**Hand-over note: clinic group, above-elbow arm**

The clinics fit about 300 people a year who have lost the left arm above the elbow. They want a myoelectric arm prosthesis: a socket shaped to the wearer, powered elbow and forearm, wrist rotator and gloved hand, steered by two muscle signals.

**What it must do**
- Lift 5 kg in the closed hand.
- Swing an empty hand from table to mouth, about 100°, in half a second.
- Bend from 20° or less to at least 115° with the socket on.
- With the elbow locked at any angle the wearer chooses, carry 230 N hung at the wrist.
- Swing freely when walking.
- Not drop the forearm if power fails. A dead hand must open by hand.
- Grip with 80 N and open 80 mm. Turn the palm 180° in 3 s, without end stops.
- Let the wearer turn the forearm about the upper arm by hand, 70° each way, with adjustable stiffness.
- Keep the hand on under a 230 N pull.
- Make 300 loaded lifts on one charge, recharge within 6 hours, and never move while on the charger.

**Limits**
- 2.2 kg complete; 7.4 V supply.
- Forearm at most 90 mm wide and deep. Elbow to fingertips at most 460 mm, hand closed.
- Sweat, dust and light rain.

**Must fit**
- The wearer's scanned stump
- Two electrodes, 27 x 18 x 9.5 mm
- 70 mm elbow ring and 50 mm wrist, the clinics' sizes
- Charger plug 3.5 x 1.3 mm, with a straight grip 9 mm thick

**Money**
Build cost under 9,000 euro. No more than 50,000 euro for tools before the first year's arms are sold.

**Our means**
General machine shop and assembly room. Suppliers for castings, forgings, sheet metal, mouldings, printing, gears, springs, textiles, heat treatment, coatings and electronics.

## Design

## What 5 kg does at arm's length

The load sits 374 mm from the elbow: 49 N x 0.374 m = 18.3 N m. Forearm and hand, about 1.7 kg at 170 mm, add 2.8. The elbow must lift 21 N m. A load of 230 N at the wrist, 245 mm out, asks the lock for 230 x 0.245 + 2.8 = 59 N m.

Table to mouth in half a second means 200°/s. These two demands shape the arm.

| Choice | Taken | Rejected | Why it loses |
|---|---|---|---|
| Elbow ratio | Stepless disc and roller | Fixed gearing | 21 N m at 3.5 rad/s is 73 W; the 36 mm motor that fits gives 19 W |
| Last stage | Strap round the elbow's ball | Gear sector on the ball | Carries the same pull, but puts open teeth under a sleeve |
| Lock | Wrap spring | Ratchet, 60 teeth | 6° steps move the hand 39 mm |
| Covers | Printed nylon | Injection moulding | Six moulds at an assumed 15,000 euro exceed the tool budget |

## Fast when empty, strong when loaded

A 20 mm roller slides across a 40 mm disc, from 18 mm radius to 2 mm. With three gear stages (73.5:1) and the strap (31.7/14.3 = 2.2:1), the whole ratio runs from about 90 to 815. At 4,000 rpm that is 265 to 30°/s.

The motor gives 46 mN m, of which bearing and roller spin take about 9. At 2 mm, 37 mN m is 18.5 N of traction. The spring presses with 107 N x 15.7/7 = 240 N, so the grease must carry a friction of 0.08. At the elbow, 18.5 N x 10 mm x 163 x 0.75 gives 22.6 N m; I count on 22.

The disc has its own ball bearing in the motor's finned cover, so the motor shaft carries no side load. Beyond 18 mm the disc falls away, and the roller runs clear for the free swing.

The 12 mm Dyneema strap pulls 22/0.0317 = 690 N. It only lifts; weight straightens the arm. The last gear mesh sees about 610 N, so its teeth are case-hardened.

## Holding without current, swinging without effort

The lock's 26 mm drum carries 12.3 turns of 2.2 mm wire. From a starting grip of 0.18 N m at a friction of 0.08, 0.18 x e^(0.08 x 77.3) = 87 N m. I rate it at 68. It holds against sinking only. A small actuator lifts the wire's end; without current the spring turns the actuator back and locks. A cord frees it by hand.

A spiral spring pulls a cord off a cam on the strap drum's shaft and carries most of the forearm's weight. A handwheel and self-locking worm set it.

## Bones inside, skin outside

Two 4 mm aluminium plates, 42 mm apart, carry the drive. Steel side arms join them to hexagons on the elbow axle. At the front, the plates' noses stand in the shell's bulkhead, so the printed shell carries wrist and hand.

Above the ball, a ring turns between acetal washers under a 400 N wave spring: 2 x 400 x 0.2 x 28 mm = 4.5 N m. A screw and wedge raise that to about 18.

The outer socket is shaped to the scan and backs a silicone liner. A screwed port squeezes the liner against the wall and seals the suction.

## Wrist and hand

| Axis | Needs | Gets |
|---|---|---|
| Elbow | 21 N m | 22 N m, plus 2.3 from the balance when level |
| Wrist | 49 N x 28 mm = 1.4 N m | 1.5 N m |
| Grip | 80 N x (70 + 64 mm) = 10.7 N m | 1.3 x 3 x 4 = 15.6, about 13 after losses |

Two bearings 19.5 mm apart keep the hand's 7.1 N m off the wrist motor. Eight balls lock the hand on. Tolerance rings that slip in both drives let a dead hand be turned and prised open.

## Pieces and processes at 300 a year

| Pieces | Material | Process | What it asks |
|---|---|---|---|
| Outer socket, ball, forearm covers | PA12 | Powder printing, lacquer | Ribs and pockets cost no tool |
| Liner, inner hand, glove | Silicone | Moulding | Must stretch off a core |
| Frame plates, hand plates, fingers, thumb | 7075-T6 | Laser, then milling and reaming | Flat shapes |
| Anchor block, cheeks, bracket, bridge | 7075-T6 | Milling | Few set-ups |
| Drum, coupling, hand plug | 7075-T6 | Turning | Round shapes, few milled features |
| Finned cover, rotator housing, wrist ring | 6061-T6 | Turning | Bearing seats in line |
| Side arms | 42CrMo4 | Laser, milling, broaching | Through-hexagon |
| Axle, most gears and shafts | 42CrMo4 | Turning, hobbing where toothed; roller shaft hardened | Stock bought quenched and tempered |
| Last elbow gears, grip pinion and sector | 16MnCr5 | Hobbing, case-hardening | Hard teeth |
| Disc, roller | 100Cr6 | Turning, hardening, grinding | Room for the wheel to run out |
| Fork, lock ring | Brass C360 | Milling; turning | Short cuts |

Motors, bearings, bushes, springs except the lock's, strap, bevel gears, electrodes, slip ring and battery are bought.

## Leads across moving joints

The electrodes meet the ball through a coaxial plug on the axis, so screwing in the elbow winds nothing up. The bus lead takes more than a turn round the elbow axle. A slip ring feeds the endlessly turning hand. The wrist leads have a spare turn, so they can be plugged in before the rotator slides home.

## Building and opening it

1. Build the ball round its axle and lock.
2. Build the drive between the frame plates; add battery and main board.
3. Join both with the side arms, then pin and clamp the strap.
4. Slide the shell on from the wrist; close the belly.
5. Plug in the rotator and secure it with its lock ring.
6. Lock on the finished hand; screw the elbow into the socket.

Hand and rotator come off at the wrist. A new battery means removing rotator, belly cover and shell.

## Check against the brief

| Target | Verdict |
|---|---|
| Lift 5 kg | To be tested: 22 against 21 N m, resting on a traction of 0.08 |
| 100° in 0.5 s | Probably missed: 0.38 s at full speed; forearm and disc, 0.1 kg m² at the elbow, add some 0.1 s of run-up at 2.2 N m, and rotor and stopping come on top. That points past 0.5 s, so the disc must get lighter and the motor stronger |
| 20° to 115° | To be tested: 15° to about 130° with the forearm turned 40° inward, where it meets the socket; turned fully inward it meets a wider side |
| 230 N at the wrist, any angle | To be tested: lock 68 against 59 N m; outer socket, shell and axle hexagons need a load test, and so does the suction: 13 kPa with 5 kg in the hand becomes about 45. If the socket slips, it needs a harness |
| Free swing | To be tested: the balance leaves 0.05 N m at 15° and 0.2 at 30° to drag strap and gears along; if that is too little, the handwheel must slacken it |
| Power failure, dead hand | To be tested: lock closes by spring, grip slips at about 135 N |
| Grip 80 N, 80 mm | To be tested: about 97 N and 95 mm |
| Palm 180° in 3 s, endless | Met: 180/81 = 2.2 s |
| Upper-arm turn 70° | To be tested with the elbow sleeve on: 80° each way, adjustable |
| 230 N pull on the hand | To be tested: 29 N a ball |
| 300 lifts | To be tested: 14 Wh / (23 W x 4.4 s) = 500, without the boards' own draw |
| 6 h charge, no movement | To be tested: 1.9 Ah at 0.5 A is 3.8 h plus taper; charging switches the arm off |
| 2.2 kg | Missed: about 2.47 kg estimated, without the elbow sleeve. The outer socket would be 8 to 9 mm thick at front and back; a recess on each side takes it down to 3 between port, electrodes, leads and rim, which saves some 48 cm³ of nylon, about 0.05 kg. Bearings and screw heads fill the frame plates and turntable, so would the clinics accept 2.5 kg? |
| 7.4 V | Met: a 7.4 V pack, and five motors made for it |
| Forearm 90 mm | Met: 80 wide, 76 deep |
| Reach 460 mm | Met: about 420 |
| Sweat, dust, light rain | Missed at the elbow, whose hollow is open; the glove covers the hand, but the 0.6 mm gap between lock ring and coupling at the wrist has no seal and needs one. Before release, a coated stretch sleeve from the socket to past the handwheel must close the hollow and the gap round the wheel, with release cord, friction screw, handwheel, jack and off switch in reach; lift, swing, bend and upper-arm turn have to be tested with it on. How it is cut to follow bend and turn with all these in reach has still to be worked out, and the model lacks this sleeve |
| Stump, electrodes, rings, charger | Sizes met: 27 x 18 windows, 70 and 50 mm rings, 10.4 mm well for the plug. To be tested: the socket's fit on the stump |
| 9,000 euro, tool budget | Not costed: quotes have to be got first, also for the moulds of glove, inner hand and each wearer's liner; printed covers, laser-cut plates and bought drives serve it |

Other weak spots are mine. Bringing the roller back up the disc's ramp takes about 125 N from a servo rated for 120, with a peak of 160: the ramp must be made flatter than its 13°, or the servo stronger. A load in the hand rather than at the wrist reaches the lock's rating at (68 - 2.8)/0.374 = 174 N, but turns the hand over sooner: the wrist's tolerance ring slips at 3 N m, which is 3/0.028 = 107 N with the palm sideways. Heavy bags do hang in the hand and mustn't drop, so the wearer's instructions limit the load there to 80 N with the forearm raised, a quarter less for the ring's scatter; anything heavier then hangs at the wrist, up to 230 N.

design.py (build123d, millimetres) builds the pieces and their assembly, and ends with product, the parts list, where each made piece names the folder of its shop programs. Its other words: bodies: what moves as one, the first standing still; joins: how the copies of a body hold; joints: a tree, each at 0 in the pose drawn; stops: copies that meet at the end of a range; loops: pins that close a linkage; couples: gears, screws, belts and cables; followers: pushed along until they touch; springs: their two ends; cables: drawn only; order: each copy with the way it comes from, and how far; show: about six seconds of the product at work; stands: false if it is held, hung or bolted down; slings: cloth or cord fast to two bodies; bends: pressed aside as the other moves; limbs: a latch, tab or flap that bends as part of its piece; yearly: how many are made in a year; spec: the ratings, loads, sizes and flows of such a product; drives: what moves each axis; tools: tool points with their payload; tolerances: datums, sizes and fits that matter, by piece. Part 1 of 5:

FILE: design.py
"""Myoelectric above-elbow prosthesis for a left arm: socket, powered elbow with forearm, wrist rotator and gloved hand."""
import math
from collections import defaultdict, namedtuple
from functools import cache

from build123d import *


def polar(r, angle, centre=(0, 0)):
    return centre[0] + r * math.cos(math.radians(angle)), centre[1] + r * math.sin(math.radians(angle))


def bearing_of(a, b):
    """The direction from a to b, in degrees."""
    return math.degrees(math.atan2(b[1] - a[1], b[0] - a[0]))


# A drilled, reamed or tapped hole: its mouth, direction, diameter, depth, and the diameter of its countersink.
Bore = namedtuple("Bore", "at along d depth kind sink blind", defaults=("drill", 0, False))
# A dowel's slot through a plate: its middle, its direction in degrees, and its width.
DowelSlot = namedtuple("DowelSlot", "at angle w")
Gear = namedtuple("Gear", "module teeth shift")
PITCH = {2: 0.4, 2.5: 0.45, 3: 0.5, 4: 0.7}
CLEAR = {2: 2.4, 2.5: 2.9, 3: 3.4, 4: 4.5}
SINK = {2: 4.5, 2.5: 5.6, 3: 6.7, 4: 9}
PRESS, BEARING_PRESS, RUBBER_PRESS, JOURNAL_PLAY, BOND, RUN, LEAD_IN, BACKLASH = 0.02, 0.01, 0.6, 0.03, 0.04, 0.05, 0.3, 0.06
DOWN, UP = (0, 0, -1), (0, 0, 1)

# ---- Axes -------------------------------------------------------------------------------------------------------------
ELBOW_Z = 178.1
FLEXION, FLEXION_RANGE = 65, (15, 145)
INWARD, TURN_RANGE = 40, 80                  # the forearm stands this far inward of the socket's front
FOREARM_L, WRIST_Z = 245, 3                  # elbow axis to the wrist face; the wrist axis lies above the elbow axis
WRIST_TURN, CATCH_TURN, GRIP_RANGE, SHUT = 35, -52, (-4, 42), -2      # the soft pads meet at -2 degrees, and the bars squeeze them by the rest
BALL = Pos(0, 0, ELBOW_Z) * Rot(0, 0, 180)                # x forward, y along the elbow axis, z up the arm
SOCKET = Pos(0, 0, ELBOW_Z) * Rot(0, 0, INWARD - 90)      # x outward, y to the back
ARM = BALL * Rot(0, 90 - FLEXION, 0)                      # x to the wrist, z to the hollow of the elbow
HAND = ARM * Pos(FOREARM_L, 0, WRIST_Z) * Rot(WRIST_TURN, 0, 0)      # x to the fingers, y to the thumb's side, z out of the palm
CORE, DRIVE, GRIP = (link * Rot(90, 0, 0) for link in (BALL, ARM, HAND))      # the same links from the side: y up, z along the shafts
ALONG = Rot(0, 90, 0)                                     # lays a turned piece along x
WRIST, CUFF = DRIVE * Pos(FOREARM_L, WRIST_Z) * ALONG, GRIP * ALONG
LATCH = CUFF * Rot(0, 0, CATCH_TURN)                      # x through the peg of the lock sleeve's catch

# ---- Socket: rows are (height, inner side, outer side, front, back, fullness) -----------------------------------------
SOCKET_ROWS = [(21.5, -36, 36, -36, 36, 2), (38, -38.5, 39, -38, 38, 2), (57, -44, 42.5, -40.5, 40.5, 2), (78, -50, 45.5, -43, 43, 2),
               (100, -55, 48, -45, 45, 2), (122, -57.5, 50, -46, 46, 2), (144, -58, 50, -47, 47, 2), (166, -58, 49.5, -47, 47, 2),
               (188, -61, 49, -47, 47, 2), (210, -74, 47.5, -47, 47, 2.1), (232, -100, 46, -47, 47, 2.2), (256, -122, 43, -48, 48, 2.3),
               (282, -130, 40, -48, 48, 2.3), (306, -130, 37, -48, 48, 2.3), (330, -130, 33, -48, 48, 2.3)]
SOCKET_WALL, LINER_WALL, BEAD_R, BEAD_DEPTH, TRIM_Y = 2.5, 2.1, 5, 5.3, 52
FRONT_TRIM = [(60, 280), (37, 287), (13, 291), (-9, 295), (-40, 300), (-61, 302), (-76, 301), (-84, 292), (-84, 279), (-76, 263), (-59, 247),
              (-43, 231), (-34, 215), (-36, 201), (-47, 192), (-60, 187), (-80, 183)]
BACK_TRIM = [(60, 280), (37, 287), (13, 291), (-9, 294), (-40, 297), (-62, 296), (-78, 291), (-89, 281), (-94, 266), (-92, 251), (-80, 241),
             (-63, 233), (-53, 220), (-51, 204), (-54, 193), (-62, 187), (-80, 183)]
LINER_END = [(42, -8, 8, -8, 8, 2), (44.5, -20, 19, -19, 19, 2), (51, -32, 30, -28, 28, 2.1), (64, -41, 38, -32.5, 32.5, 2.2), (84, -47.5, 42.5, -35, 35, 2.3),
             (104, -52, 45, -36.5, 36.5, 2.3), (124, -54.5, 46.5, -37.3, 37.3, 2.3), (145, -55, 46.5, -37.6, 37.6, 2.2), (166, -55.2, 46.5, -37.6, 37.6, 2.1),
             (188, -57.8, 46, -38, 38, 2.1)]      # the stump's end
SOCKET_SCREWS = [(-53, 273, -1), (29, 235, -1), (-50, 161, -1), (-55, 268, 1), (29, 235, 1)]      # x, height, front or back
SCREW_SPOT, NUT_FLANGE, NUT_BARREL = 0.3, (12, 1.6), (6, 2.9)
SOCKET_RECESS, BACKING = [(-40, 90), (12, 90), (12, 160), (-2, 160), (-2, 196), (-20, 196), (-40, 178)], 3      # the outline (x, height) of the recesses at front and back, and the wall left in them
ELECTRODES, ELECTRODE, ELECTRODE_PROUD, GAIN_HOLE_D = [(13, 178, -1), (13, 178, 1)], (18, 27, 9.5), 0.7, 7      # windows for the standard 27 x 18 myoelectrode
LINER_PLAY, END_ROOM, LEAD_GROOVE = 0.1, 52, (18, 2.4, 2)      # the height up to which the liner's end hangs free; the leads' grooves: place, width and depth
PORT, PORT_LEAN, PORT_D, PORT_L, PORT_RING_Z = (-2, 67, -1), -6, (26, 24, 21), 11, (-5.5, 0.2, 1.4)      # the ring's foot, the underside of its lip and its face
PORT_PITCH, PORT_FLANGE, PORT_KEY, PORT_COLLAR, PORT_SEAT = 0.75, (30, 1.5), 17, (34, 3), -7      # the tube's flange and hexagon; the liner's collar and its seat
PLUG_Z, PLUG_SEAL, KEEPER_T, KEEPER_SCREW = (-10.3, -3.3), (18, 1.5), 1.4, (0, 2)
TAB_W, TAB_T, TAB_L = 10.5, 0.6, 38

RING_D, RING_BODY_D, RING_Z, RING_FLANGE, RING_THREAD = 70, 68.5, (19, 39), 2.5, (64, 1.5)
CUP_TOP, CUP_BORE, CUP_FLOOR, RING_SCREW_Z = 32, 59, 22, 27
PLATE_D, PLATE_BORE, PLATE_Z, SPIGOT_D, SPIGOT_TOP, WASHER_T, CLAMP_T = 61.6, 34, (15.6, 18.5), 52, 25, 0.5, 3
WAVES, WAVE_SOLID = 6, 1.8      # the friction spring: waves, and its height when pressed flat
CHEEK_SCREWS = [(x, y) for x in (-10.5, 10.5) for y in (-19, 19)]
ANCHOR_SCREWS, ANCHOR_DOWEL_AT, ANCHOR_DOWEL = [(21, -3), (20.5, 4.4)], (27.5, -3), (2, 6)
STOP_R, STOP_ANGLE, STOP_D, PAD_AT, PAD_D = 28.2, 200, 2.5, (26.1, 10.5), 4
LOCK_BOARD_D, LOCK_BOARD_HOLES, SPACER_H, BOARD_T, LEAD_HOLE_D = 54, [polar(22, a) for a in (38, 180, 322)], 1.5, 1, 18
LEAD_WAYS, LEAD_WINDOW = {"bus": 270, "input": 180, "angle": 100, "lock motor": 40}, (10.5, 8)      # the angle of each lead, and the radius and diameter of its window
COVER_D, COVER_Z = 60, (36, 38)
COAXIAL_PLUG, COAXIAL_SOCKET = (15, 4, 4, 12), (10, 17, 14)      # base diameter and height, pin diameter and length; body diameter and length, flange diameter

BALL_R, BALL_WALL, TRACK_R, COLLAR_R, HUB_R, HUB_Z = 32, 2, 31.4, (32.7, 34), 14.5, 26
STRAP_W, STRAP_T, STRAP_SCREW_Y, CLAMP_FACE, CLAMP_Y = 12, 0.6, 10, 35, (3.5, 18.5)
BEAD_D, BEAD_GROOVE = 3.7, (3, 7)      # the strap's end, woven round a steel pin, and the heights of its groove's flanks
AXLE_D, AXLE_BORE, AXLE_HEX, AXLE_SHOULDER, LOCK_D, LOCK_Z = 12, 7, 10, 14.5, 26, (-15.4, 15.4)
AXLE_BUSH, CHEEK_Z, CHEEK_FOOT, CHEEK_NOTCH = (12, 14, 6), (16, 22), -18, 8.4      # seats for a wrapped bush, ISO 3547
WIRE_D, WRAP_COILS, WRAP_PITCH, WRAP_START, WRAP_GRIP, ANCHOR_PIN, ANCHOR_PIN_D = 2.2, 12, 2.25, -13.85, 0.3, (-17, 10), (6, 8.4)
YOKE_R, YOKE_W, ANCHOR_BACK, FRICTION_BOSS, FRICTION_Y = (23, 29), 12, 16.5, (21.3, 27.5, 3, -13.9), 12      # the boss: its front, the front of its ramp, its underside and its end
WEDGE_X, WEDGE_Y, WEDGE_W, WEDGE_ANGLE, WEDGE_BORE = (23.4, 27.9), (9.5, 14.6), 5.4, 20, 3.6      # its heights are those of its thin end
LOCK_MOTOR_AT, LOCK_MOTOR, LOCK_MOTOR_FACE, CORD_HOLE = (22, -3.9), (8, 20, 2.5), 9.2, (13, 10.5)
LEVER_Z, LEVER_L, LEVER_R, LEVER_ENDS, LEVER_PIN = (9.5, 12), 4.2, (2.7, 2.2), (240, 158), (2, 5)      # its radii at hub and tip; its directions at rest and with the tang lifted
LEVER_TIP, LEVER_SWING = polar(LEVER_L, LEVER_ENDS[0], LOCK_MOTOR_AT), LEVER_ENDS[0] - LEVER_ENDS[1]
LEVER_STOP, LEVER_STOP_R = (2, 10), 6      # a pin at each end of the lever's swing, and its distance from the actuator
LEVER_STOP_GAP = math.degrees(math.acos((LEVER_STOP_R ** 2 + LEVER_L ** 2 - (LEVER_R[1] + LEVER_STOP[0] / 2) ** 2) / (2 * LEVER_STOP_R * LEVER_L)))
LEVER_STOPS = [polar(LEVER_STOP_R, end + side * LEVER_STOP_GAP, LOCK_MOTOR_AT) for end, side in zip(LEVER_ENDS, (1, -1))]
SENSOR_D, SENSOR_T, PLUG_D = 24, 3, 11

# ---- Forearm: rows are (x, right, left, belly, top, fullness above and below) -----------------------------------------
FOREARM_ROWS = [(-7, -38, 38, -33.5, 28, (3.3, 2.1)), (7, -39, 39, -39.3, 29, (3.3, 2.4)), (24, -39.6, 39.6, -42, 30, (3.2, 2.6)),
                (47, -39.8, 39.8, -43, 31, (2.7, 2.6)), (72, -39.5, 39.5, -43.3, 32.5, (2.4, 2.7)), (98, -38.5, 38.5, -43, 32.3, (2.3, 2.8)),
                (124, -37, 37, -41.3, 31.3, (2.3, 2.7)), (150, -34, 34, -36, 31, (2.3, 2.5)), (175, -30.5, 30.5, -29.5, 30.8, 2.3),
                (200, -28.2, 28.2, -25.5, 30.5, 2.1), (223, -27.3, 27.3, -24.3, 30.3, 2), (FOREARM_L - 1, -27.2, 27.2, -24.2, 30.2, 2)]
SHELL_WALL, SHELL_REAR = 2, -3
HOLLOW_EDGE = [(19.3, 11), (45, 16.5), (68, 23), (86, 31), (97, 42)]
HOLLOW_FLOOR, HOLLOW_SECTION, HOLLOW_WALL = [(37, -19.5), (50, -10.5), (62, -1.5), (74, 9.5), (85, 21), (95, 33)], (36, 45), 1.6
SEAM = [(-10, -25), (140, -25), (158, -28), (168, -38)]
HOLLOW_STEP = (72, 28, 30, 0.8)      # the crescent round the hollow's front: its middle, half length, half width and depth
CAP_R, CAP_END, CAP_FACE, CAP_SLIT = 13.5, 19, 39.2, (8, 1.4)
BUMPERS, BUMPER_D, BUMPER_T, PANEL_LINE = (42, 147), 9, 1.6, [(8, 19), (50, 16.5), (74, 9), (83, 0)]
WHEEL_D, WHEEL_Y, WHEEL_DISH = 29, (-41, -36), (22, 18.5)
JACK, SWITCH, PANEL_DEPTH = ((47, 5.4, -16), 7), ((44, -5.4), 6), 9      # place and diameter of each
JACK_WELL = 10.4      # the jack stands upright in a round well beside the strap, so that a 9 mm plug passes the ball by 10 mm

# ---- Frame and drive, from the side --------------------------------------------------------------------------
FRAME_Z, ARM_Z = (21, 25), (34.9, 37.9)
ARM_OUTLINE = [(0, 0, 11.5), (20, -3, 8.5), (45, -9, 7), (67, -6.5, 5.5)]
ARM_DOWELS, ARM_SCREWS, DOWEL_D = [(46, -12.3), (67, -6.5)], [(52.8, -10.4), (60.2, -8.4)], 4
DOWEL_RELIEF = 0.3      # of a pair of dowels the rear one stands in a reamed hole and the front one in a slot, which is this much longer than wide
GAUGE, GAUGE_POCKET, GAUGE_PLACE = (10, 6, 0.5), (20, 9, 3.2), Pos(29, -5.2) * Rot(0, 0, bearing_of(*ARM_OUTLINE[1:3]))
DRUM_GEAR, DRUM_PINION = Gear(0.6, 54, -0.3), Gear(0.6, 13, 0.3)
SECOND_GEAR, MID_PINION, MID_GEAR, ROLLER_PINION = Gear(0.5, 59, -0.3), Gear(0.5, 12, 0.3), Gear(0.5, 54, -0.3), Gear(0.5, 15, 0.3)
centres = lambda a, b: a.module * (a.teeth + b.teeth) / 2
DRUM_AT, ARBOR_AT = (70, -19), (102, -18.8)
SECOND_AT = polar(centres(DRUM_GEAR, DRUM_PINION), 53.5, DRUM_AT)
FIRST_AT = polar(centres(SECOND_GEAR, MID_PINION), 20, SECOND_AT)
ROLLER_AT = polar(centres(MID_GEAR, ROLLER_PINION), 5, FIRST_AT)
FIRST_LANE, SECOND_LANE, DRUM_LANE = (4.7, 8.2), (16.9, 20.4), (8.5, 16.5)
DRUM_PINION_LANE = (DRUM_LANE[0], SECOND_LANE[0])      # the second gear is pressed home against the ends of these teeth
SMALL_BEARING, FLANGED_BEARING, BEARING_FLANGE, DISC_BEARING = (4, 10, 3), (4, 11, 4), (12.5, 1), (20, 32, 7)      # seats for ball bearings MR104, F694 and 6804
SECOND_BUSH, DRUM_BUSH = (4, 5.5, 4), (6, 8, 4)      # seats for wrapped bushes, ISO 3547
SHAFT_D, SECOND_D, HEX, DRUM_D, DRUM_FLANGE, DRUM_W = 5, 6.5, 7, 28, 30, 15
HEX_BORE = HEX + 0.12      # takes the bar as it is drawn; strap and spring always pull one way, and take the play up
EYE_R, EYE_ANGLE, EYE_PIN, EYE_POCKET = 11.6, 60, (4, 16), (7, 8.7)      # the strap's eye on the drum; its pocket's width, and the radius of the floor
STRAP_RATIO = (TRACK_R + STRAP_T / 2) / (DRUM_D / 2 + STRAP_T / 2)
LUG_HUB, LUG_R, LUG_BACK, LUG_END = 6, 14.7, 8, -15.5      # the drum's stop lug: the radii of its hub and its tip, the angle of its back, and its end along the shaft
BUFFER, BUFFER_PROUD, BUFFER_Y, POST_Z = (2.5, 5, 8), 1.5, -30.2, (7.8, 15.2)      # the buffer's bore, diameter and length; the sides of the post that holds it
IDLER_AT, IDLER_D, IDLER_PIN = polar(36.9, -63), 9, (4, 22)
CAM_RADII, CAM_START, CAM_STEP = [6.3, 8.5, 10.3, 11.8, 12.9, 13.5, 13.7, 13.6, 13.1, 12.2, 10.8, 8.8], -70, -20      # the cord's track; a flat joins its ends
CAM_Z, CAM_D, CAM_KNOT, CAM_NECK = (-20.9, -17.5, LUG_END), 29.6, (7.5, 90, 3), (5, 1.4)      # the knot's hole: radius, angle and diameter; the shaft's neck: diameter and width
BARREL_D, BARREL_BORE, BARREL_Z, BARREL_FLOOR, BARREL_HUB, BARREL_SLIT = 33.6, 30.6, (-20.9, -6.1), 1.3, 11, 1.5
CORD_D, CORD_Z, CORD_GROOVE, CORD_END = 0.8, -19, (1, 0.7), -20      # its groove on the barrel: width and depth; the angle at which it goes in there
SPIRAL_T, SPIRAL_Z, SPIRAL_TURNS = 0.9, (-19.45, -7.45), 8.5
WORM_GEAR, WORM_D, WORM_L, WORM_WHEEL_W = Gear(0.8, 24, 0), 10, 11.6, 5
WORM_AT = (ARBOR_AT[0] + (WORM_GEAR.module * WORM_GEAR.teeth + WORM_D) / 2, ARBOR_AT[1])
WORM_HELIX = math.degrees(math.atan(WORM_GEAR.module / WORM_D))
ROLLER_D, ROLLER_W, ROLLER_CROWN, ROLLER_HEX, ROLLER_PLAY, ROLLER_NECK, ROLLER_Z, PINION_SEAT = 20, 2.4, 5, 6, 0.12, 9, -9, 4.5
DISC_D, DISC_T, DISC_TRACK, DISC_RAMP, DISC_TANG = 40, 2.2, (2, 19.7), (18, 13), (2, 3)      # the ramp: radius and angle; the slot for the motor's tang: width and depth
TANG_T = 1.7      # its play in the slot takes up the offset between the motor and the disc's bearing
DISC_X, FORK_T, FORK_BOSS = ROLLER_AT[0] + ROLLER_D / 2 - 0.03, 2.5, 11      # the spring presses the disc this far into the roller
SERVO_AT, SERVO, SERVO_HOLES, GUIDE_AT, GUIDE_D = (114, 16.6), (12, 18, 2.5), [(-4, 0), (4, 0)], (122.8, 15.2), 3
MOTOR, MOTOR_WALL, MOTOR_HOLES = (36, 13, 4), 2.5, [polar(10, 90 + 120 * k) for k in range(3)]
FIN_D, FIN_ROOT, FIN_FLANGE, FINS, FIN_PITCH = 47, 39, 141.5, 3, 3
PIVOT_AT, PIVOT_SCREW, STOP_SCREW_X, STOP_GAP = (133, ROLLER_AT[1] + 7), (4, 3, 7), 140, 0.08      # the shoulder screw's shoulder, thread and head
PIVOT_L, PIVOT_PLAY = 5, 0.15      # the shoulder's length, and the room under each head
SPRING_PINS, SPRING_PIN, SPRING_COIL = [(82, -15), (PIVOT_AT[0], PIVOT_AT[1] - 16)], (3, (10, 16), 2.2), (8, 1.4)      # the pins: diameter, lengths and neck; the coil: diameter and wire
NOSE_X, NOSE_Y, NOSE_PLAY, BULKHEAD_X, BULKHEAD_WAY = 187.5, (-3.5, 8.5), 0.15, (177, 184), (34, 44)      # a nose on each frame plate carries the shell's bulkhead; the way through this for the wrist motor
LEAD_NOTCH = (-10.5, 49, 6)      # in the bulkhead, for the wrist's leads: height, length and width
BATTERY, BATTERY_X, BATTERY_Y, CAGE_X, CAGE_WALL, CAGE_EAR = (20, 40, 40), 156, 2.2, (160.5, 168.5), 1, 2
CAGE_SCREWS = [(sum(CAGE_X) / 2, sum(NOSE_Y) / 2)]
BRIDGE_Y, BRIDGE_SCREWS, BRIDGE_DOWELS, RIB_SCREWS, RIB_X, RIB_TOP = (-29.5, -24.5), [(128.8, -27)], [(122.3, -27)], [(147, -9), (147, 9)], (142.5, 156), -19.2
BRACKET_X, BRACKET_Y, BRACKET_EAR, HOLLOW_SCREWS = (13.2, 36, 54), (-39.8, -36.8, -29.2, -27), (7, 11.5), [(42, -14), (42, 14)]
BRACKET_SCREWS, BRACKET_DOWELS, FRAME_DOWEL = [(45, -31)], [(39, -31), (51, -31)], (3, 8)
MAIN_BOARD_AT, MAIN_BOARD_HOLES = (101.5, -5), [(-24.5, 13), (-17, -13), (24.5, -13), (24.5, 13), (4.5, 13)]
MAIN_BOARD = [(-29, -16), (33, -16), (33, 12.8), (27.5, 12.8), (27.5, 20), (-29, 20)]      # notched for the pivot screw
FRAME_OUTLINE = [(35.5, -35), (35.5, -17), (42, -10), (58, -2), (72, 11), (92, 14), (106, 21), (124, 21), (136, 17.5), (146, NOSE_Y[1]), (NOSE_X, NOSE_Y[1]), (NOSE_X, NOSE_Y[0]), (145, NOSE_Y[0]),
                 (132, -30.5), (114, -30.5), (106, -26), (82, -26), (72, -31), (52, -35)]
FRAME_WINDOWS = [((55, -23), 11), ((90, -18), 8), ((118, -13), 15), ((85, 6), 7)]

# Plugs on the boards: ways, the middle of the socket, and the direction in which its leads leave
LOCK_PLUGS = {name: (ways, *polar(13.5, LEAD_WAYS[name]), LEAD_WAYS[name] + 180) for name, ways in (("bus", 4), ("input", 4), ("lock motor", 2), ("angle", 3))}
MAIN_PLUGS = {"battery": (5, -0.9, -12.5, 270), "panel": (3, -9.8, -12.5, 270), "halls": (5, 8.6, -13.5, 270), "wrist motor": (2, 16.5, -12.5, 270), "lift motor": (4, 28.2, -3, 0),
              "wrist": (6, 30.3, 8.4, 0), "servo": (5, -3, 17.5, 90), "bus": (4, -25.5, 6, 180), "gauge": (4, -26.5, -10.5, 180)}
HAND_PLUGS = {"wrist": (6, -14.1, 5, 180), "grip motor": (2, -13.1, -7.7, 180)}

WRIST_D, WRIST_L, WRIST_THREAD, WRIST_BEARING, WRIST_BEARING_X = 50, 20, (44, 1), (25, 37, 7), -12      # the 50 mm prosthetic wrist size; seat for ball bearing 6805
HOUSING_D, HOUSING_X, ROTATOR, ROTATOR_SCREWS, DRIVE_SQUARE = 41, (-35, -32), (24, 32), [(-8.5, 0), (8.5, 0)], 4
SLIP_D, SLIP_X, SLIP_PIN, TAIL_D = (32, 19), (-24, -15.5), (polar(14, 0), 2), 13      # the pin keeps the slip ring's case from turning
TAIL_BEARING, TAIL_BEARING_X = (12, 24, 6), -31      # seat for ball bearing 6901
WRIST_PLUGS, WRIST_PLUG, WRIST_PLUG_R = {"grey": (3, 90), "blue": (3, 270), "motor": (2, 180)}, (4, 8), 14.4      # ways and angle of each; thickness and length
COUPLING_BEAD, COLLAR_D, NECK_D, NECK_BORE, NECK_X = (1.8, 4.8), 38.5, 33.6, 29.5, (5.5, 27, 32)
SLEEVE_D, SLEEVE_X, SLEEVE_TRAVEL, LOCK_BALL_D, LOCK_BALLS = 37, (10, 24.5), 2.4, 3, 8      # the balls lie at the end of the sleeve's collar
TOOTHED_RING, TEETH_X, WRIST_CLUTCH = Gear(1, 26, 0), (13.5, 19.5), (18, 20, 6)      # seats for a tolerance ring
CATCH_ARC, CATCH_X, CATCH_T, CATCH_SCREW, CATCH_PAD, CATCH_PEG = (-30, 70), (10.5, 24.3), 1.4, (62, 19.5), 6, (3, 17.5)      # the peg: diameter and place
KEY_PIN, KEY_ANGLES, CIRCLIP = (1.5, 4), (90, 270), (23.9, 1.2, 1.3, 2)      # circlip DIN 471, 25 mm: groove diameter, thickness, groove width and the edge behind it

# ---- Hand mechanism, from the side ---------------------------------------------------------------------------
BLOCK, BLOCK_X, GRIP_MOTOR, BASE_SCREW, HAND_PLATE_T, HAND_PLATE_SCREWS = 25, (NECK_X[2], 71.5), (20, 42, 4), 8.75, 3, [(x, y) for x in (46, 64) for y in (-9, 9)]
BEVEL_PINION, BEVEL_WHEEL, BEVEL_FACE, GRIP_PINION, SECTOR = Gear(0.7, 15, 0), Gear(0.7, 45, 0), 5, Gear(0.8, 12, 0.3), Gear(0.8, 48, -0.3)
BEVEL_BUSH, GRIP_CLUTCH, THRUST_WASHER = (8, 10, 8), (8, 9.5, 7), (5.3, 10, 0.5)      # seats for a wrapped bush and for a tolerance ring
BLOCK_FLOOR = BLOCK_X[1] - BEVEL_BUSH[2]
BEVEL_AT, THUMB_AT, BUSH = (88, 0), (88, 24.5), (5, 7, 5)
FINGER_AT = polar(centres(GRIP_PINION, SECTOR), -10, BEVEL_AT)
CRANK, PIN_D, SECTOR_ARC, SECTOR_LANE, LINK_LANE, FINGER_T, FINGER_LANES = 10, 4, (152, 226), (-12.2, -6.2), (-5.9, -3.9), 4, (-3.5, -23)
CRANK_MID = bearing_of(FINGER_AT, THUMB_AT) - math.degrees(math.acos(2 * CRANK / math.dist(FINGER_AT, THUMB_AT)))
TIE_AT, THUMB_CRANK = polar(CRANK, CRANK_MID + GRIP_RANGE[1] / 2, FINGER_AT), polar(CRANK, CRANK_MID + 180 - GRIP_RANGE[1] / 2, THUMB_AT)
FINGER_LINE = [(*FINGER_AT, 6), (134, 3.5, 4.5), (147, 11, 4.3), (156, 23, 4), (159.7, 35.5, 3.9), (159.7, 46.5, 3.9)]
THUMB_LINE = [(*THUMB_AT, 5), (98, 39, 5), (112, 48.5, 5), (128, 55.5, 5), (141.5, 60, 4.7)]
FINGER_WIRE_D, FINGER_WIRE_R, WIRE_GROOVE = 2, 3, (8, 19, 3)      # the groove for its tail: from and to along the finger's bar, and its depth
WIRE_TAIL = [polar(along, bearing_of(*FINGER_LINE[:2]), FINGER_AT) for along in WIRE_GROOVE[:2]]
# The wire's corners: along the middle finger's bar and out of it, up and down the ring finger, and up the little one
FINGER_WIRE = [*((*at, FINGER_LANES[0] + FINGER_T - WIRE_GROOVE[2] + FINGER_WIRE_D / 2) for at in WIRE_TAIL), (*WIRE_TAIL[1], 13.6), (146, 11, 13.6), (156, 25, 13.6), (165, 47, 13.6),
               (165, 47, 19.9), (156, 25, 19.9), (144, 10.5, 18.8), (133, 13, 28), (140, 27, 31.5), (144.5, 42, 32)]
HAND_BOARD, HAND_BOARD_X, HAND_BOARD_HOLES = [(-18, -13.5), (18, -13.5), (18, 13.5), (-18, 13.5)], 60, [(-4, 8), (9, -8)]
HAND_PORT, HAND_PORT_W = (0, -13.3), 3      # the leads' slot in the hand plug, open into the motor's bore: the centre of its round end, and its width
HAND_HEAT_PAD = (-2, 0, 26, 11)      # under the board's motor driver: its middle, length and width

# ---- Glove: palm rows are (x at the back, x at the palm, little finger's side, thumb's side, back, palm, fullness) -----
CUFF_X, GLOVE_WALL, INNER_WALL, GLOVE_TILT, CUFF_NOTCHES, SKIN_SEAT_D, NAIL_L, NAIL_RISE = 26, 1.3, 2.4, 40, 36, 49, 8.5, 0.9
PALM_ROWS = [(CUFF_X, CUFF_X, -27, 27, -27, 27, 2), (46, 45, -28, 28, -25, 31, 2.1), (69, 65, -31, 31, -24.5, 35, 2.3),
             (97, 106, -36, 33, -25, 31.3, (3, 2.7)), (118, 116, -38, 33, -19, 22, 2.7), (135, 128, -38, 32.5, -9.5, 20, 2.8)]
# digits, from the little finger: (x, y, z, radius) from root to tip
FINGERS = [[(133, -30, 17, 10.5), (139, -31.5, 26, 7.6), (143, -32, 35, 7.3), (145, -32, 43, 6.8), (145.5, -32, 47.5, 4.6)],
           [(145, -15, 12, 12.5), (155, -16.5, 23, 8.8), (161, -17, 36, 8.5), (166, -16.5, 48, 8), (167.5, -16, 55, 5.4)],
           [(147, 3, 10, 13), (156, 1.5, 23, 9), (160, 1.5, 36, 9), (160.5, 1.5, 48, 8.6), (161, 2, 56, 5.6)],
           [(146, 21, 9, 13.5), (155, 21.5, 22, 9.8), (159, 21, 35, 9.5), (159.5, 20.7, 46, 8.8), (159.5, 20.5, 53, 5.8)]]
THUMB = [(106, 11.5, 45, 11.2), (126, 10, 54.3, 10.3), (142, 9.5, 60, 9.8), (149, 9.5, 62.5, 6.4)]


# ---- Sculpted forms ---------------------------------------------------------------------------------------------------
def oval(u0, u1, v0, v1, n, angle):
    """A point on a section that fills the box u0..u1, v0..v1. n: 2 an ellipse, 3 full; (above, below) if they differ."""
    c, s = math.cos(math.radians(angle)), math.sin(math.radians(angle))
    n = n[s < 0] if isinstance(n, tuple) else n
    r = (abs(c) ** n + abs(s) ** n) ** (-1 / n)
    return (u0 + u1 + (u1 - u0) * r * c) / 2, (v0 + v1 + (v1 - v0) * r * s) / 2


def lofted(rows, plane, seam=90):
    """A smooth solid through rows (station, u0, u1, v0, v1, n) along the plane's normal."""
    def section(station, *box):
        points = [plane.from_local_coords((*oval(*box, seam + 15 * k), station)) for k in range(24)]
        return Wire([Edge.make_spline(points, periodic=True, parameters=list(range(25)))])
    return Solid.make_loft([section(*row) for row in rows])


def inset(rows, wall, past=(1, 1)):
    """The rows of the room inside a wall; it runs past the two ends."""
    out = []
    for k, row in enumerate(rows):
        a, b = rows[max(k - 1, 0)], rows[min(k + 1, len(rows) - 1)]
        thick = [wall * math.hypot(1, (b[i] - a[i]) / (b[0] - a[0])) for i in range(1, 5)]
        station = row[0] - past[0] * (k == 0) + past[1] * (k == len(rows) - 1)
        out.append((station, row[1] + thick[0], row[2] - thick[1], row[3] + thick[2], row[4] - thick[3], row[5]))
    return out


def mean(points):
    return sum(points, Vector()) / len(points)


def digit_rings(path, angles):
    """Rings of points round a digit's centre line; angle 0 is the thumb's side and 90 the inside of a finger."""
    centres, rings = [Vector(*p[:3]) for p in path], []
    for k, (centre, station) in enumerate(zip(centres, path)):
        way = (centres[min(k + 1, len(path) - 1)] - centres[max(k - 1, 0)]).normalized()
        inside = way.cross(Vector(0, 1, 0)).normalized()
        rings.append([centre + (inside.cross(way) * math.cos(math.radians(a)) + inside * math.sin(math.radians(a))) * station[3] for a in angles])
    return rings


@cache
def hand_cage():
    """The hand as points on its skin and four-sided patches between them; the first ten points are the cuff's edge."""
    points, quads = [], []

    def ring(new):
        points.extend(new)
        return list(range(len(points) - len(new), len(points)))

    def tube(rings, skip=()):
        quads.extend((a[i - 1], a[i], b[i], b[i - 1]) for k, (a, b) in enumerate(zip(rings, rings[1:])) for i in range(len(a)) if (k, i) not in skip)

    palm = []
    for back, front, *box in PALM_ROWS:
        outline = [oval(*box, 18 + 36 * k) for k in range(10)]
        palm.append(ring([Vector(back + (front - back) * (z - box[2]) / (box[3] - box[2]), y, z) for y, z in outline]))
    fingers = [digit_rings(path, (45, 135, 225, 315)) for path in FINGERS[::-1]]
    roots = [f[0] for f in fingers]
    between = lambda near, far: [mean([r[near] for r in roots[k:k + 1]] + [r[far] for r in roots[max(k - 1, 0):k]]) for k in range(5)]
    knuckles = ring(between(0, 1) + between(3, 2)[::-1])
    tube(palm + [knuckles], skip={(2, 1), (2, 2)})
    for k, finger in enumerate(fingers):
        rings = [[knuckles[k], knuckles[k + 1], knuckles[8 - k], knuckles[9 - k]], *map(ring, finger[1:])]
        tube(rings)
        quads.append(tuple(rings[-1]))
    rings = [palm[2][:3] + palm[3][2::-1], *map(ring, digit_rings(THUMB, range(30, 390, 60)))]
    tube(rings)
    tip = rings[-1]
    quads += [(tip[0], tip[1], tip[4], tip[5]), (tip[1], tip[2], tip[3], tip[4])]
    return points, quads


def hand_patches(points, quads):
    """Bicubic nets that pass through the points and run smoothly into each other; the cuff's edge stays flat."""
    around, beside = defaultdict(list), defaultdict(list)
    for q, quad in enumerate(quads):
        for k in range(4):
            around[quad[k]].append((q, k))
            beside[quad[k], quad[k - 1]].append((q, k))
            beside[quad[k], quad[k - 3]].append((q, k))
    cage = list(points)
    for _ in range(14):
        def near(quad, k):
            n = len(around[quad[k]]) if quad[k] >= 10 else 4
            return (cage[quad[k]] * n + (cage[quad[k - 1]] + cage[quad[k - 3]]) * 2 + cage[quad[k - 2]]) / (n + 5)
        inner = [[near(quad, k) for k in range(4)] for quad in quads]
        corner = [mean([inner[q][k] for q, k in around[v]]) if v >= 10 else (cage[v] * 4 + cage[(v + 1) % 10] + cage[(v - 1) % 10]) / 6 for v in range(len(points))]
        edge = {(a, b): (cage[a] * 2 + cage[b]) / 3 if max(a, b) < 10 else mean([inner[q][k] for q, k in pair]) for (a, b), pair in beside.items()}
        cage = [c + p - at for c, p, at in zip(cage, points, corner)]
    nets = [[[corner[a], edge[a, d], edge[d, a], corner[d]], [edge[a, b], i[0], i[3], edge[d, c]], [edge[b, a], i[1], i[2], edge[c, d]], [corner[b], edge[b, c], edge[c, b], corner[c]]]
            for (a, b, c, d), i in zip(quads, inner)]
    normals = [mean([(edge[v, quads[q][k - 3]] - corner[v]).cross(edge[v, quads[q][k - 1]] - corner[v]).normalized() for q, k in around[v]]).normalized() for v in range(len(points))]
    return nets, normals


GLOVE_FRAME = Plane((0, 0, 0), x_dir=(math.cos(math.radians(GLOVE_TILT)), 0, -math.sin(math.radians(GLOVE_TILT))), z_dir=(math.sin(math.radians(GLOVE_TILT)), 0, math.cos(math.radians(GLOVE_TILT))))


@cache
def hand_skin(depth):
    """The faces that lie this deep under the glove's outside, and their edge at the cuff."""
    points, quads = hand_cage()
    normals = hand_patches(points, quads)[1]
    sunk = [p - (n if k >= 10 else Vector(0, n.Y, n.Z)) * depth for k, (p, n) in enumerate(zip(points, normals))]
    nets = hand_patches([GLOVE_FRAME.from_local_coords(p) for p in sunk], quads)[0]
    return [Face.make_bezier_surface(net) for net in nets], Wire([Edge.make_bezier(*(row[0] for row in net)) for net in nets[:10]])


def hand_form(depth, wall=0):
    """The hand as a solid from that depth inward, or as a shell with that wall."""
    faces, rim = hand_skin(depth)
    inside, hole = hand_skin(depth + wall) if wall else ([], None)
    return Solid(Shell([*faces, *inside, Face(rim, [hole] if wall else [])])).fix()


@cache
def socket_form(depth=0):
    return lofted(inset(SOCKET_ROWS, depth) if depth else SOCKET_ROWS, Plane.XY)


@cache
def liner_form(depth=0):
    """The liner from that depth inward; a negative depth gives the room round it."""
    rows = LINER_END + inset(SOCKET_ROWS, SOCKET_WALL + LINER_PLAY)[9:]
    if depth > 0:
        rows = [(rows[0][0] + depth, *rows[0][1:]), (rows[1][0] + depth / 2, *(v * 0.85 for v in rows[1][1:5]), 2), *inset(rows, depth)[2:]]
    return lofted(inset(rows, depth, (-depth, 0)) if depth < 0 else rows, Plane.XY)


def wall_spot(x, height, side):
    """The place on the socket's front (-1) or back (1) wall: z out of the wall, y up."""
    point, normal = socket_form().find_intersection_points(Axis((x, 100 * side, height), (0, -side, 0)))[0]
    return Plane(point, x_dir=Vector(0, 0, 1).cross(normal), z_dir=normal).location


def nut_spot(*spot):
    """The same place on the liner's inside."""
    outside = Plane(wall_spot(*spot))
    point = liner_form(LINER_WALL).find_intersection_points(Axis(outside.origin, -outside.z_dir))[0][0]
    return outside.location * Pos(0, 0, -(point - outside.origin).length)


@cache
def above_trim(rise):
    """All that lies beyond the socket's trim line, moved outward by rise."""
    def outline(trim, y):
        line = [Vector(x, y, z) for x, z in trim]
        ways = [(line[min(k + 1, len(line) - 1)] - line[max(k - 1, 0)]).normalized() for k in range(len(line))]
        line = [p + Vector(w.Z, 0, -w.X) * rise for p, w in zip(line, ways)]
        corners = [line[-1], Vector(-150, y, line[-1].Z), Vector(-150, y, 350), Vector(line[0].X, y, 350), line[0]]
        return Wire([Edge.make_spline(line, parameters=list(range(len(line)))), *(Edge.make_line(a, b) for a, b in zip(corners, corners[1:]))])
    return Solid.make_loft([outline(FRONT_TRIM, -TRIM_Y), outline(BACK_TRIM, TRIM_Y)], ruled=True)


@cache
def rim_bead():
    """The liner's rolled rim."""
    cut = socket_form(BEAD_DEPTH).cut(above_trim(BEAD_R - 0.5))
    rim, wall = max(cut.faces(), key=lambda f: f.bounding_box().min.Z).outer_wire(), max(cut.faces(), key=lambda f: f.area)

    def circle(k):
        centre, way = rim.position_at(k % 64 / 64), rim.tangent_at(k % 64 / 64)
        out = wall.normal_at(centre)
        return Wire([Edge.make_spline([centre - out * x + way.cross(out) * y for x, y in (polar(BEAD_R, 45 * a) for a in range(8))], periodic=True)])
    halves = [Solid.make_loft([circle(start + k) for k in range(33)]) for start in (4, 36)]
    return Solid(Shell([max(half.faces(), key=lambda f: f.area) for half in halves])).fix()


@cache
def forearm_form(depth=0):
    return lofted(inset(FOREARM_ROWS, depth) if depth else FOREARM_ROWS, Plane.YZ)


@cache
def hollow_form(wall=0):
    """The trough that takes ball and upper arm when the elbow is bent."""
    half, high = HOLLOW_SECTION
    rows = [(x - (k == 0 and not wall) + (k == 5 and not wall), -half - wall, half + wall, floor - 1.3 * wall, floor + 2 * high, 2) for k, (x, floor) in enumerate(HOLLOW_FLOOR)]
    return lofted(rows, Plane.YZ)


def hollow_spot(at):
    """A place on the trough's floor: z out of it."""
    point, normal = hollow_form().find_intersection_points(Axis((*at, -50), UP))[0]
    return Plane(point, z_dir=-normal).location


def belly(x):
    return forearm_form().find_intersection_points(Axis((x, 0, -60), UP))[0][0].Z


def below_seam():
    with BuildPart() as p:
        with BuildSketch(Plane.XZ):
            with BuildLine():
                straight = Line(SEAM[0], SEAM[1])
                Spline(SEAM[1:], tangents=[straight % 1, (0.5, -1)])
                Polyline(SEAM[-1], (SEAM[-1][0], -60), (SEAM[0][0], -60), SEAM[0])
            make_face()
        extrude(amount=50, both=True)
    return p.part


# ---- Features -----------------------------------------------------------------------------------------------------------
def revolved(points, mode=Mode.ADD):
    """A half section (radius, z) turned about z."""
    add(Solid.revolve(Face(Wire.make_polygon([(r, 0, z) for r, z in points])), 360, Axis.Z), mode=mode)


def turned(start, *steps, c=LEAD_IN):
    """Steps (diameter, end) along z; their outer edges are chamfered."""
    points, z = [(0, start)], start
    for k, (d, end) in enumerate(steps):
        r, before, after = d / 2, steps[k - 1][0] / 2 if k else 0, steps[k + 1][0] / 2 if k + 1 < len(steps) else 0
        a, b = (min(c, (r - other) / 2, (end - z) / 4) for other in (before, after))
        points += ([(r - a, z), (r, z + a)] if a > 0.1 else [(r, z)]) + ([(r, end - b), (r - b, end)] if b > 0.1 else [(r, end)])
        z = end
    revolved(points + [(0, z)])


def bored(start, *steps, c=LEAD_IN, mouths=(1, 1)):
    """A stepped bore (diameter, end) along z, with a lead-in at each open mouth."""
    points = [(start if k == 0 else steps[k - 1][1], end, d / 2) for k, (d, end) in enumerate(steps)]
    line = [p for z0, z1, r in points for p in ((r, z0), (r, z1))]
    if mouths[0]:
        line[:1] = [(line[0][0] + c, start), (line[0][0], start + c)]
    if mouths[1]:
        line[-1:] = [(line[-1][0], line[-1][1] - c), (line[-1][0] + c, line[-1][1])]
    revolved([(0, start), *line, (0, steps[-1][1])], Mode.SUBTRACT)


def rod(d, start, end, at=(0, 0), mode=Mode.ADD, plane=Plane.XY):
    add(Solid.make_cylinder(d / 2, end - start, Plane(plane.from_local_coords((*at, start)), z_dir=plane.z_dir)), mode=mode)


def block(x, y, z, mode=Mode.ADD):
    add(Solid.make_box(x[1] - x[0], y[1] - y[0], z[1] - z[0], Plane((x[0], y[0], z[0]))), mode=mode)


def radial(angle, z, r):
    """The mouth and direction of a hole toward the axis."""
    return (*polar(r, angle), z), (*polar(-1, angle), 0)

def drilled(holes):
    """Cuts the holes. A thread stands at its major diameter; under a blind one the tap drill goes three pitches further."""
    tools = []
    for h in holes:
        r, pitch = h.d / 2, PITCH[h.d] if h.kind == "tap" else 0
        line = [(0, 0), *([(h.sink / 2, 0), (r, h.sink / 2 - r)] if h.sink else [(r, 0)]), (r, h.depth)]
        if h.blind and pitch:
            line += [(r - pitch / 2, h.depth), (r - pitch / 2, h.depth + 3 * pitch)]
        line.append((0, line[-1][1] + 0.6 * line[-1][0] * h.blind))
        tools.append(Plane(h.at, z_dir=h.along) * Solid.revolve(Face(Wire.make_polygon([(x, 0, z) for x, z in line])), 360, Axis.Z))
    add(tools, mode=Mode.SUBTRACT)


def dowel_slot(pair, d, side):
    """For the front dowel of a pair. It points at the rear one: its flanks take the moment, and its length an error in the pitch."""
    rear, front = ((x, side * y) for x, y in pair)
    return DowelSlot(front, bearing_of(rear, front), d + JOURNAL_PLAY)


def slot_sketch(slots):
    with BuildSketch() as sketch:
        for slot in slots:
            with Locations(slot.at):
                SlotCenterToCenter(DOWEL_RELIEF, slot.w, rotation=slot.angle)
    return sketch.sketch


def chain(circles):
    """Sketches circles (x, y, radius), each joined to the next by their tangents."""
    for x, y, r in circles:
        with Locations((x, y)):
            Circle(r)
    for a, b in zip(circles, circles[1:]):
        way, lean = bearing_of(a, b), math.degrees(math.acos((a[2] - b[2]) / math.dist(a[:2], b[:2])))
        Polygon(polar(a[2], way - lean, a), polar(b[2], way - lean, b), polar(b[2], way + lean, b), polar(a[2], way + lean, a), align=None)


def prism(sides, flats, start, end, mode=Mode.ADD):
    """A hexagon or square with a corner (hexagon) or a flat (square) toward x."""
    corners = [(*polar(flats / 2 / math.cos(math.pi / sides), (k + (sides == 4) / 2) * 360 / sides), start) for k in range(sides)]
    add(Solid.extrude(Face(Wire.make_polygon(corners)), (0, 0, end - start)), mode=mode)


def flat_of(d):
    """How far the flat of a motor's D-shaft lies from its axis."""
    return d / 2 - round(d / 8, 1)


def d_bore(d, start, end, at=(0, 0)):
    """A slip fit for a D-shaft, with its flat toward x. It is bonded, so that nothing is pressed home through a gearhead."""
    r, flat = (d + BOND) / 2, flat_of(d) + BOND / 2
    ends = [(flat, side * math.sqrt(r ** 2 - flat ** 2)) for side in (1, -1)]
    section = Face(Wire([Edge.make_three_point_arc(ends[0], (-r, 0), ends[1]), Edge.make_line(ends[1], ends[0])]))
    add(Solid.extrude(Pos(*at, start) * section, (0, 0, end - start)), mode=Mode.SUBTRACT)


def tip_d(gear):
    return gear.module * (gear.teeth + 2 + 2 * gear.shift)


def flank(gear, backlash=BACKLASH):
    """Radius and half angle of a tooth at its root, its foot, half way and its tip."""
    m, z, x = gear
    base, root = m * z / 2 * math.cos(math.radians(20)), m * (z / 2 - 1.25 + x)
    involute = lambda r: math.tan(a := math.acos(base / r)) - a
    half = lambda r: math.degrees((math.pi / 2 + 2 * x * math.tan(math.radians(20)) - backlash / m) / z + involute(m * z / 2) - involute(max(r, base)))
    foot, tip = max(base, root + 0.2 * m), tip_d(gear) / 2
    return [(r, half(r)) for r in (root, foot, (foot + tip) / 2, tip)]


def gear_face(gear):
    """The involute outline, with a tooth on x."""
    (root, a0), (foot, a1), (mid, a2), (tip, a3) = flank(gear)
    step, edges = 360 / gear.teeth, []
    for at in (k * step for k in range(gear.teeth)):
        edges += [Edge.make_line(polar(root, at - a0), polar(foot, at - a1)), Edge.make_three_point_arc(polar(foot, at - a1), polar(mid, at - a2), polar(tip, at - a3)),
                  Edge.make_line(polar(tip, at - a3), polar(tip, at + a3)), Edge.make_three_point_arc(polar(tip, at + a3), polar(mid, at + a2), polar(foot, at + a1)),
                  Edge.make_line(polar(foot, at + a1), polar(root, at + a0)), Edge.make_line(polar(root, at + a0), polar(root, at + step - a0))]
    return Face(Wire(edges))


def toothed(gear, start, end, mode=Mode.ADD):
    add(Solid.extrude(Pos(0, 0, start) * gear_face(gear), (0, 0, end - start)), mode=mode)


def meshed(at, gear, mate_at, mate, mate_turn=0):
    """The place of a gear whose teeth lie in its mate's gaps."""
    way = bearing_of(mate_at, at)
    return Pos(*at) * Rot(0, 0, way + 180 + (180 + (way - mate_turn) * mate.teeth) / gear.teeth)


def band(arcs, thickness):
    """Sketches a strip along arcs (centre, radius of its left side, from, to), with straight runs between them."""
    sides = []
    for shift in (0, thickness):
        bows = [[polar(r + shift * (1 if b > a else -1), t, centre) for t in (a, (a + b) / 2, b)] for centre, r, a, b in arcs]
        sides.append((bows, [Edge.make_three_point_arc(*bow) for bow in bows] + [Edge.make_line(p[2], q[0]) for p, q in zip(bows, bows[1:]) if math.dist(p[2], q[0]) > 1e-6]))
    (left, a), (right, b) = sides
    add(Face(Wire([*a, *b, Edge.make_line(left[0][0], right[0][0]), Edge.make_line(left[-1][2], right[-1][2])])))


# ---- Standard parts -----------------------------------------------------------------------------------------------------
@cache
def make_screw(kind, d, length):
    with BuildPart() as p:
        if kind == "ISO10642":
            revolved([(0, 0), (1.12 * d, 0), (d / 2, -0.62 * d), (d / 2, -length), (0, -length)])
            prism(6, 0.62 * d, -0.4 * d, 0, Mode.SUBTRACT)
        else:
            head, high, crown = {"ISO4762": (d + 1.8 + 0.2 * (d > 2), d, 0.9), "ISO7380": (1.9 * d, 0.55 * d, 0.5), "ISO7045": (2 * d, 0.8 * d, 0.6), "TAPPING": (1.9 * d, 0.83 * d, 0.65)}[kind]
            revolved([(0, high), (head / 2 * crown, high), (head / 2 * (2 + crown) / 3, high * 0.65), (head / 2, high * 0.25), (head / 2, 0), (d / 2, 0), (d / 2, -length), (0, -length)])
            prism(6, 0.62 * d, high * 0.4, high, Mode.SUBTRACT)
    return p.part


@cache
def make_pin(d, length):
    with BuildPart() as p:
        turned(0, (d, length), c=d / 10)
    return p.part


@cache
def make_ball(d):
    with BuildPart() as p:
        Sphere(d / 2)
    return p.part


@cache
def make_sleeve(bore, d, length):
    with BuildPart() as p:
        rod(d, 0, length)
        rod(bore, 0, length, mode=Mode.SUBTRACT)
    return p.part


def make_bush(size):
    """A wrapped bush, a little over its seat's size."""
    return make_sleeve(size[0], size[1] + PRESS, size[2])


@cache
def make_race(size, outer, flange=None):
    """One ring of a ball bearing (bore, outside, width); the outer one carries the balls."""
    bore, d, width = size
    split = bore + 0.32 * (d - bore)
    with BuildPart() as p:
        if outer:
            face = d - 0.3 * (d - bore)
            turned(0, *[flange] * bool(flange), (d, width), c=0.15)
            bored(0, (face, 0.3), (split + 0.1, width - 0.3), (face, width), mouths=(0, 0))
        else:
            add(make_sleeve(bore, split, width))
    return p.part


def make_set_screw(d, length, dog=0):
    with BuildPart() as p:
        revolved([(0, 0), (d / 2, 0), (d / 2, dog + d / 6 - length), (d / 3, dog - length), *[(d / 3, -length)] * bool(dog), (0, -length)])
        prism(6, d / 2, -2 * d / 3, 0, Mode.SUBTRACT)
    return p.part


@cache
def make_coaxial_plug():
    """The pin stands on z = 0."""
    base, high, d, length = COAXIAL_PLUG
    with BuildPart() as p:
        turned(-high, (base, 0), (d, length), c=0.6)
    return p.part


@cache
def make_coaxial_socket():
    """Drawn where it sits on its plug."""
    (d, length, flange), mouth = COAXIAL_SOCKET, 0.5
    with BuildPart() as p:
        turned(mouth, (d, mouth + length - 2), (flange, mouth + length))
        bored(mouth, (COAXIAL_PLUG[2] + 0.1, COAXIAL_PLUG[3] + 1), mouths=(1, 0))
    return p.part


def make_can(d, length, shaft):
    """The case of a small motor or gear motor: face on z = 0, body below."""
    with BuildPart() as p:
        turned(-length, (d, 0), c=0.2)
        rod(shaft + 0.1, -4, 0, mode=Mode.SUBTRACT)
    return p.part


def make_spindle(d, length, flat=False):
    with BuildPart() as p:
        rod(d, -4, length)
        if flat:
            block((flat_of(d), d), (-d, d), (0.2, length), Mode.SUBTRACT)
    return p.part


def make_insert():
    with BuildPart() as p:
        add(Pos(0, 0, -4) * make_sleeve(3, 4, 4))
    return p.part


# ---- Socket -------------------------------------------------------------------------------------------------------------
def port_spot():
    return wall_spot(*PORT) * Rot(0, 0, PORT_LEAN)


def electrode_spot(*spot):
    """The middle of an electrode's back."""
    return nut_spot(*spot) * Pos(0, 0, ELECTRODE[2] - ELECTRODE_PROUD)


def electrode_room(spot, play):
    return electrode_spot(*spot) * extrude(RectangleRounded(ELECTRODE[0] + play, ELECTRODE[1] + play, 4 + play / 2), -12)


def socket_recess():
    """What the outer socket's front and back can spare between port, electrodes, leads and rim."""
    with BuildPart() as p:
        with BuildSketch(Plane.XZ) as sketch:
            Polygon(*SOCKET_RECESS, align=None)
            fillet(sketch.vertices(), 4)
        extrude(amount=60, both=True)
        add(liner_form(-LINER_PLAY - BACKING), mode=Mode.SUBTRACT)
    return p.part


def make_outer_socket():
    """Shaped to one wearer. Its inside follows the liner and backs it wherever the stump bears; the electrodes stand in pockets."""
    (x, wide, deep), pockets = LEAD_GROOVE, [electrode_room(spot, 0.4) for spot in ELECTRODES]
    with BuildPart() as p:
        add(socket_form())
        add(liner_form(-LINER_PLAY), mode=Mode.SUBTRACT)
        add(socket_form(SOCKET_WALL).split(Plane.XY.offset(END_ROOM), Keep.BOTTOM), mode=Mode.SUBTRACT)
        add(liner_form(-deep) & Solid.make_box(wide, 100, ELECTRODES[0][1] - END_ROOM + 1, Plane((x - wide / 2, -50, END_ROOM - 1))), mode=Mode.SUBTRACT)
        add([above_trim(0), *pockets], mode=Mode.SUBTRACT)
        add(socket_recess(), mode=Mode.SUBTRACT)
        rod(RING_BODY_D + 2.4, RING_Z[0] + RING_FLANGE + 0.5, RING_Z[1])
        rod(RING_BODY_D + 0.3, RING_Z[0], RING_Z[1] + 0.2, mode=Mode.SUBTRACT)
        drilled([Bore(*radial(90, RING_SCREW_Z, RING_D), RING_DOG[0] + 0.5, RING_D / 2 + 2)])
        for spot in SOCKET_SCREWS:
            seat = -(nut_spot(*spot).position - wall_spot(*spot).position).length + NUT_BARREL[1] + 0.2
            for d, start, end in ((NUT_BARREL[0] + 0.2, -9, seat), (CLEAR[4], seat, 0), (8, -SCREW_SPOT, 2)):
                rod(d, start, end, mode=Mode.SUBTRACT, plane=Plane(wall_spot(*spot)))
        rod(GAIN_HOLE_D, -6, 2, mode=Mode.SUBTRACT, plane=Plane(wall_spot(*ELECTRODES[0])))
        for d, start, end in ((PORT_COLLAR[0] + 0.2, -16, PORT_SEAT), (PORT_D[1] + 0.2, PORT_SEAT, PORT_RING_Z[0]), (PORT_D[0] + 0.2, PORT_RING_Z[0], 3)):
            rod(d, start, end, mode=Mode.SUBTRACT, plane=Plane(port_spot()))
    return p.part


def liner_openings():
    windows = [electrode_room(spot, -RUBBER_PRESS) for spot in ELECTRODES]
    holes = [wall_spot(*spot) * Solid.make_cylinder(NUT_BARREL[0] / 2, 11, Plane.XY.offset(-11)) for spot in SOCKET_SCREWS]
    return [*windows, *holes, port_spot() * Solid.make_cylinder(PORT_D[1] / 2 - 0.1, 25, Plane.XY.offset(-25))]


def port_collar():
    """The liner's flat collar round the port, and the recess in it for the tube's flange."""
    return [port_spot() * Solid.make_cylinder(d / 2, top + 15, Plane.XY.offset(-15)) for d, top in ((PORT_COLLAR[0], PORT_SEAT), (PORT_FLANGE[0] + 0.2, PORT_SEAT - PORT_COLLAR[1]))]


def make_inner_socket():
    openings, (collar, recess) = liner_openings(), port_collar()
    with BuildPart() as p:
        add(liner_form())
        add(collar)
        add(liner_form(LINER_WALL), mode=Mode.SUBTRACT)
        add(above_trim(BEAD_R - 1.5), mode=Mode.SUBTRACT)
        add(rim_bead())
        add(recess, mode=Mode.SUBTRACT)
        add(openings, mode=Mode.SUBTRACT)
    return p.part


@cache
def make_socket_nut():
    with BuildPart() as p:
        turned(-NUT_FLANGE[1], (NUT_FLANGE[0], 0), NUT_BARREL)
        rod(4, -NUT_FLANGE[1], NUT_BARREL[1], mode=Mode.SUBTRACT)
    return p.part


@cache
def make_electrode():
    with BuildPart() as p:
        with BuildSketch():
            RectangleRounded(*ELECTRODE[:2], 4)
        extrude(amount=0.5 - ELECTRODE[2])
        fillet(p.faces().sort_by(Axis.Z)[0].edges(), 1)
        for y in (-9, 0, 9):
            block((-6, 6), (y - 2, y + 2), (-ELECTRODE[2], -1))
    return p.part


PORT_THREAD = (PORT_RING_Z[0], PORT_RING_Z[1] - 2 * PORT_PITCH)


def make_port_tube():
    """Goes in from the stump's side and is screwed home against the ring's lip, by a key in its hexagon. Its flange then squeezes the liner's collar
    from 3 to 2.5 on a land 3 wide: that seals the suction, 13 kPa with 5 kg in the hand, and holds the liner to the wall."""
    with BuildPart() as p:
        turned(-PORT_L, (PORT_FLANGE[0], PORT_FLANGE[1] - PORT_L), (PORT_D[1], PORT_RING_Z[1]), c=0.4)
        bored(PLUG_Z[0], (PORT_D[2], PORT_RING_Z[1]), mouths=(0, 1))
        prism(6, PORT_KEY + 2 * RUN, -PORT_L, PLUG_Z[0], Mode.SUBTRACT)
    return p.part


def make_port_ring():
    """The tube's nut, bonded in the outer socket."""
    foot, lip, face = PORT_RING_Z
    with BuildPart() as p:
        turned(foot, (PORT_D[0], face))
        bored(foot, (PORT_D[1], PORT_THREAD[1]), (PORT_D[1] + 0.2, lip), (PORT_D[2], face), mouths=(0, 1))
    return p.part


KEEPER_HOLES = [Bore((*KEEPER_SCREW, PLUG_Z[1]), DOWN, 2, 4.8, "tap", blind=True)]


def make_port_plug():
    d, middle = PORT_D[2] - 0.1, sum(PLUG_Z) / 2
    with BuildPart() as p:
        turned(PLUG_Z[0], (d, middle - 1.1), (PLUG_SEAL[0] + 0.5, middle + 1.1), (d, PLUG_Z[1]), c=0.2)
        drilled(KEEPER_HOLES)
    return p.part


def make_plug_seal():
    with BuildPart() as p:
        Torus((PLUG_SEAL[0] + PLUG_SEAL[1]) / 2, PLUG_SEAL[1] / 2)
    return p.part


def make_tab_keeper():
    with BuildPart() as p:
        rod(PORT_D[2] - 0.6, 0, KEEPER_T)
        block((-12, 12), (-12, -2), (0, KEEPER_T), Mode.SUBTRACT)
        block((-TAB_W / 2 - 0.3, TAB_W / 2 + 0.3), (6, 12), (0, KEEPER_T), Mode.SUBTRACT)
        drilled([Bore((*KEEPER_SCREW, KEEPER_T), DOWN, CLEAR[2], KEEPER_T, sink=SINK[2])])
    return p.part


def make_pull_tab():
    fold, lean = KEEPER_T / 2 + 0.2, 17
    fold_at = (6.2, PLUG_Z[1] + TAB_T + fold)
    crest = polar(8, -90 - lean, polar(17, 180 - lean, polar(fold, 90 - lean, fold_at)))
    with BuildPart() as p:
        with BuildSketch(Plane.YZ):
            band([((-1.5, fold_at[1]), fold, -91, -90), (fold_at, fold, -90, 90 - lean), (crest, 8, 90 - lean, 88), (polar(TAB_L - 13, 178, crest), 8, 88, 92)], TAB_T)
        extrude(amount=TAB_W / 2, both=True)
        rod(CLEAR[2], PLUG_Z[1], PLUG_Z[1] + TAB_T, KEEPER_SCREW, Mode.SUBTRACT)
    return p.part


RING_HOLES = [Bore(*radial(90, RING_SCREW_Z, RING_BODY_D / 2), 3, (RING_BODY_D - RING_THREAD[0]) / 2 + 0.8, "tap")]


def make_lamination_ring():
    """A set screw at the back clocks and locks the elbow's thread"""
    low, (thread, pitch) = RING_Z[0], RING_THREAD
    with BuildPart() as p:
        turned(low, (RING_D, low + RING_FLANGE), (RING_BODY_D, low + 5), (RING_BODY_D - 1.2, low + 7), (RING_BODY_D, low + 9), (RING_BODY_D - 1.2, low + 11), (RING_BODY_D, RING_Z[1]))
        bored(low, (thread, CUP_TOP - 2 * pitch), (thread + 0.4, CUP_TOP), (COVER_D - 2, COVER_Z[0]), (COVER_D, RING_Z[1]))
        drilled(RING_HOLES)
    return p.part
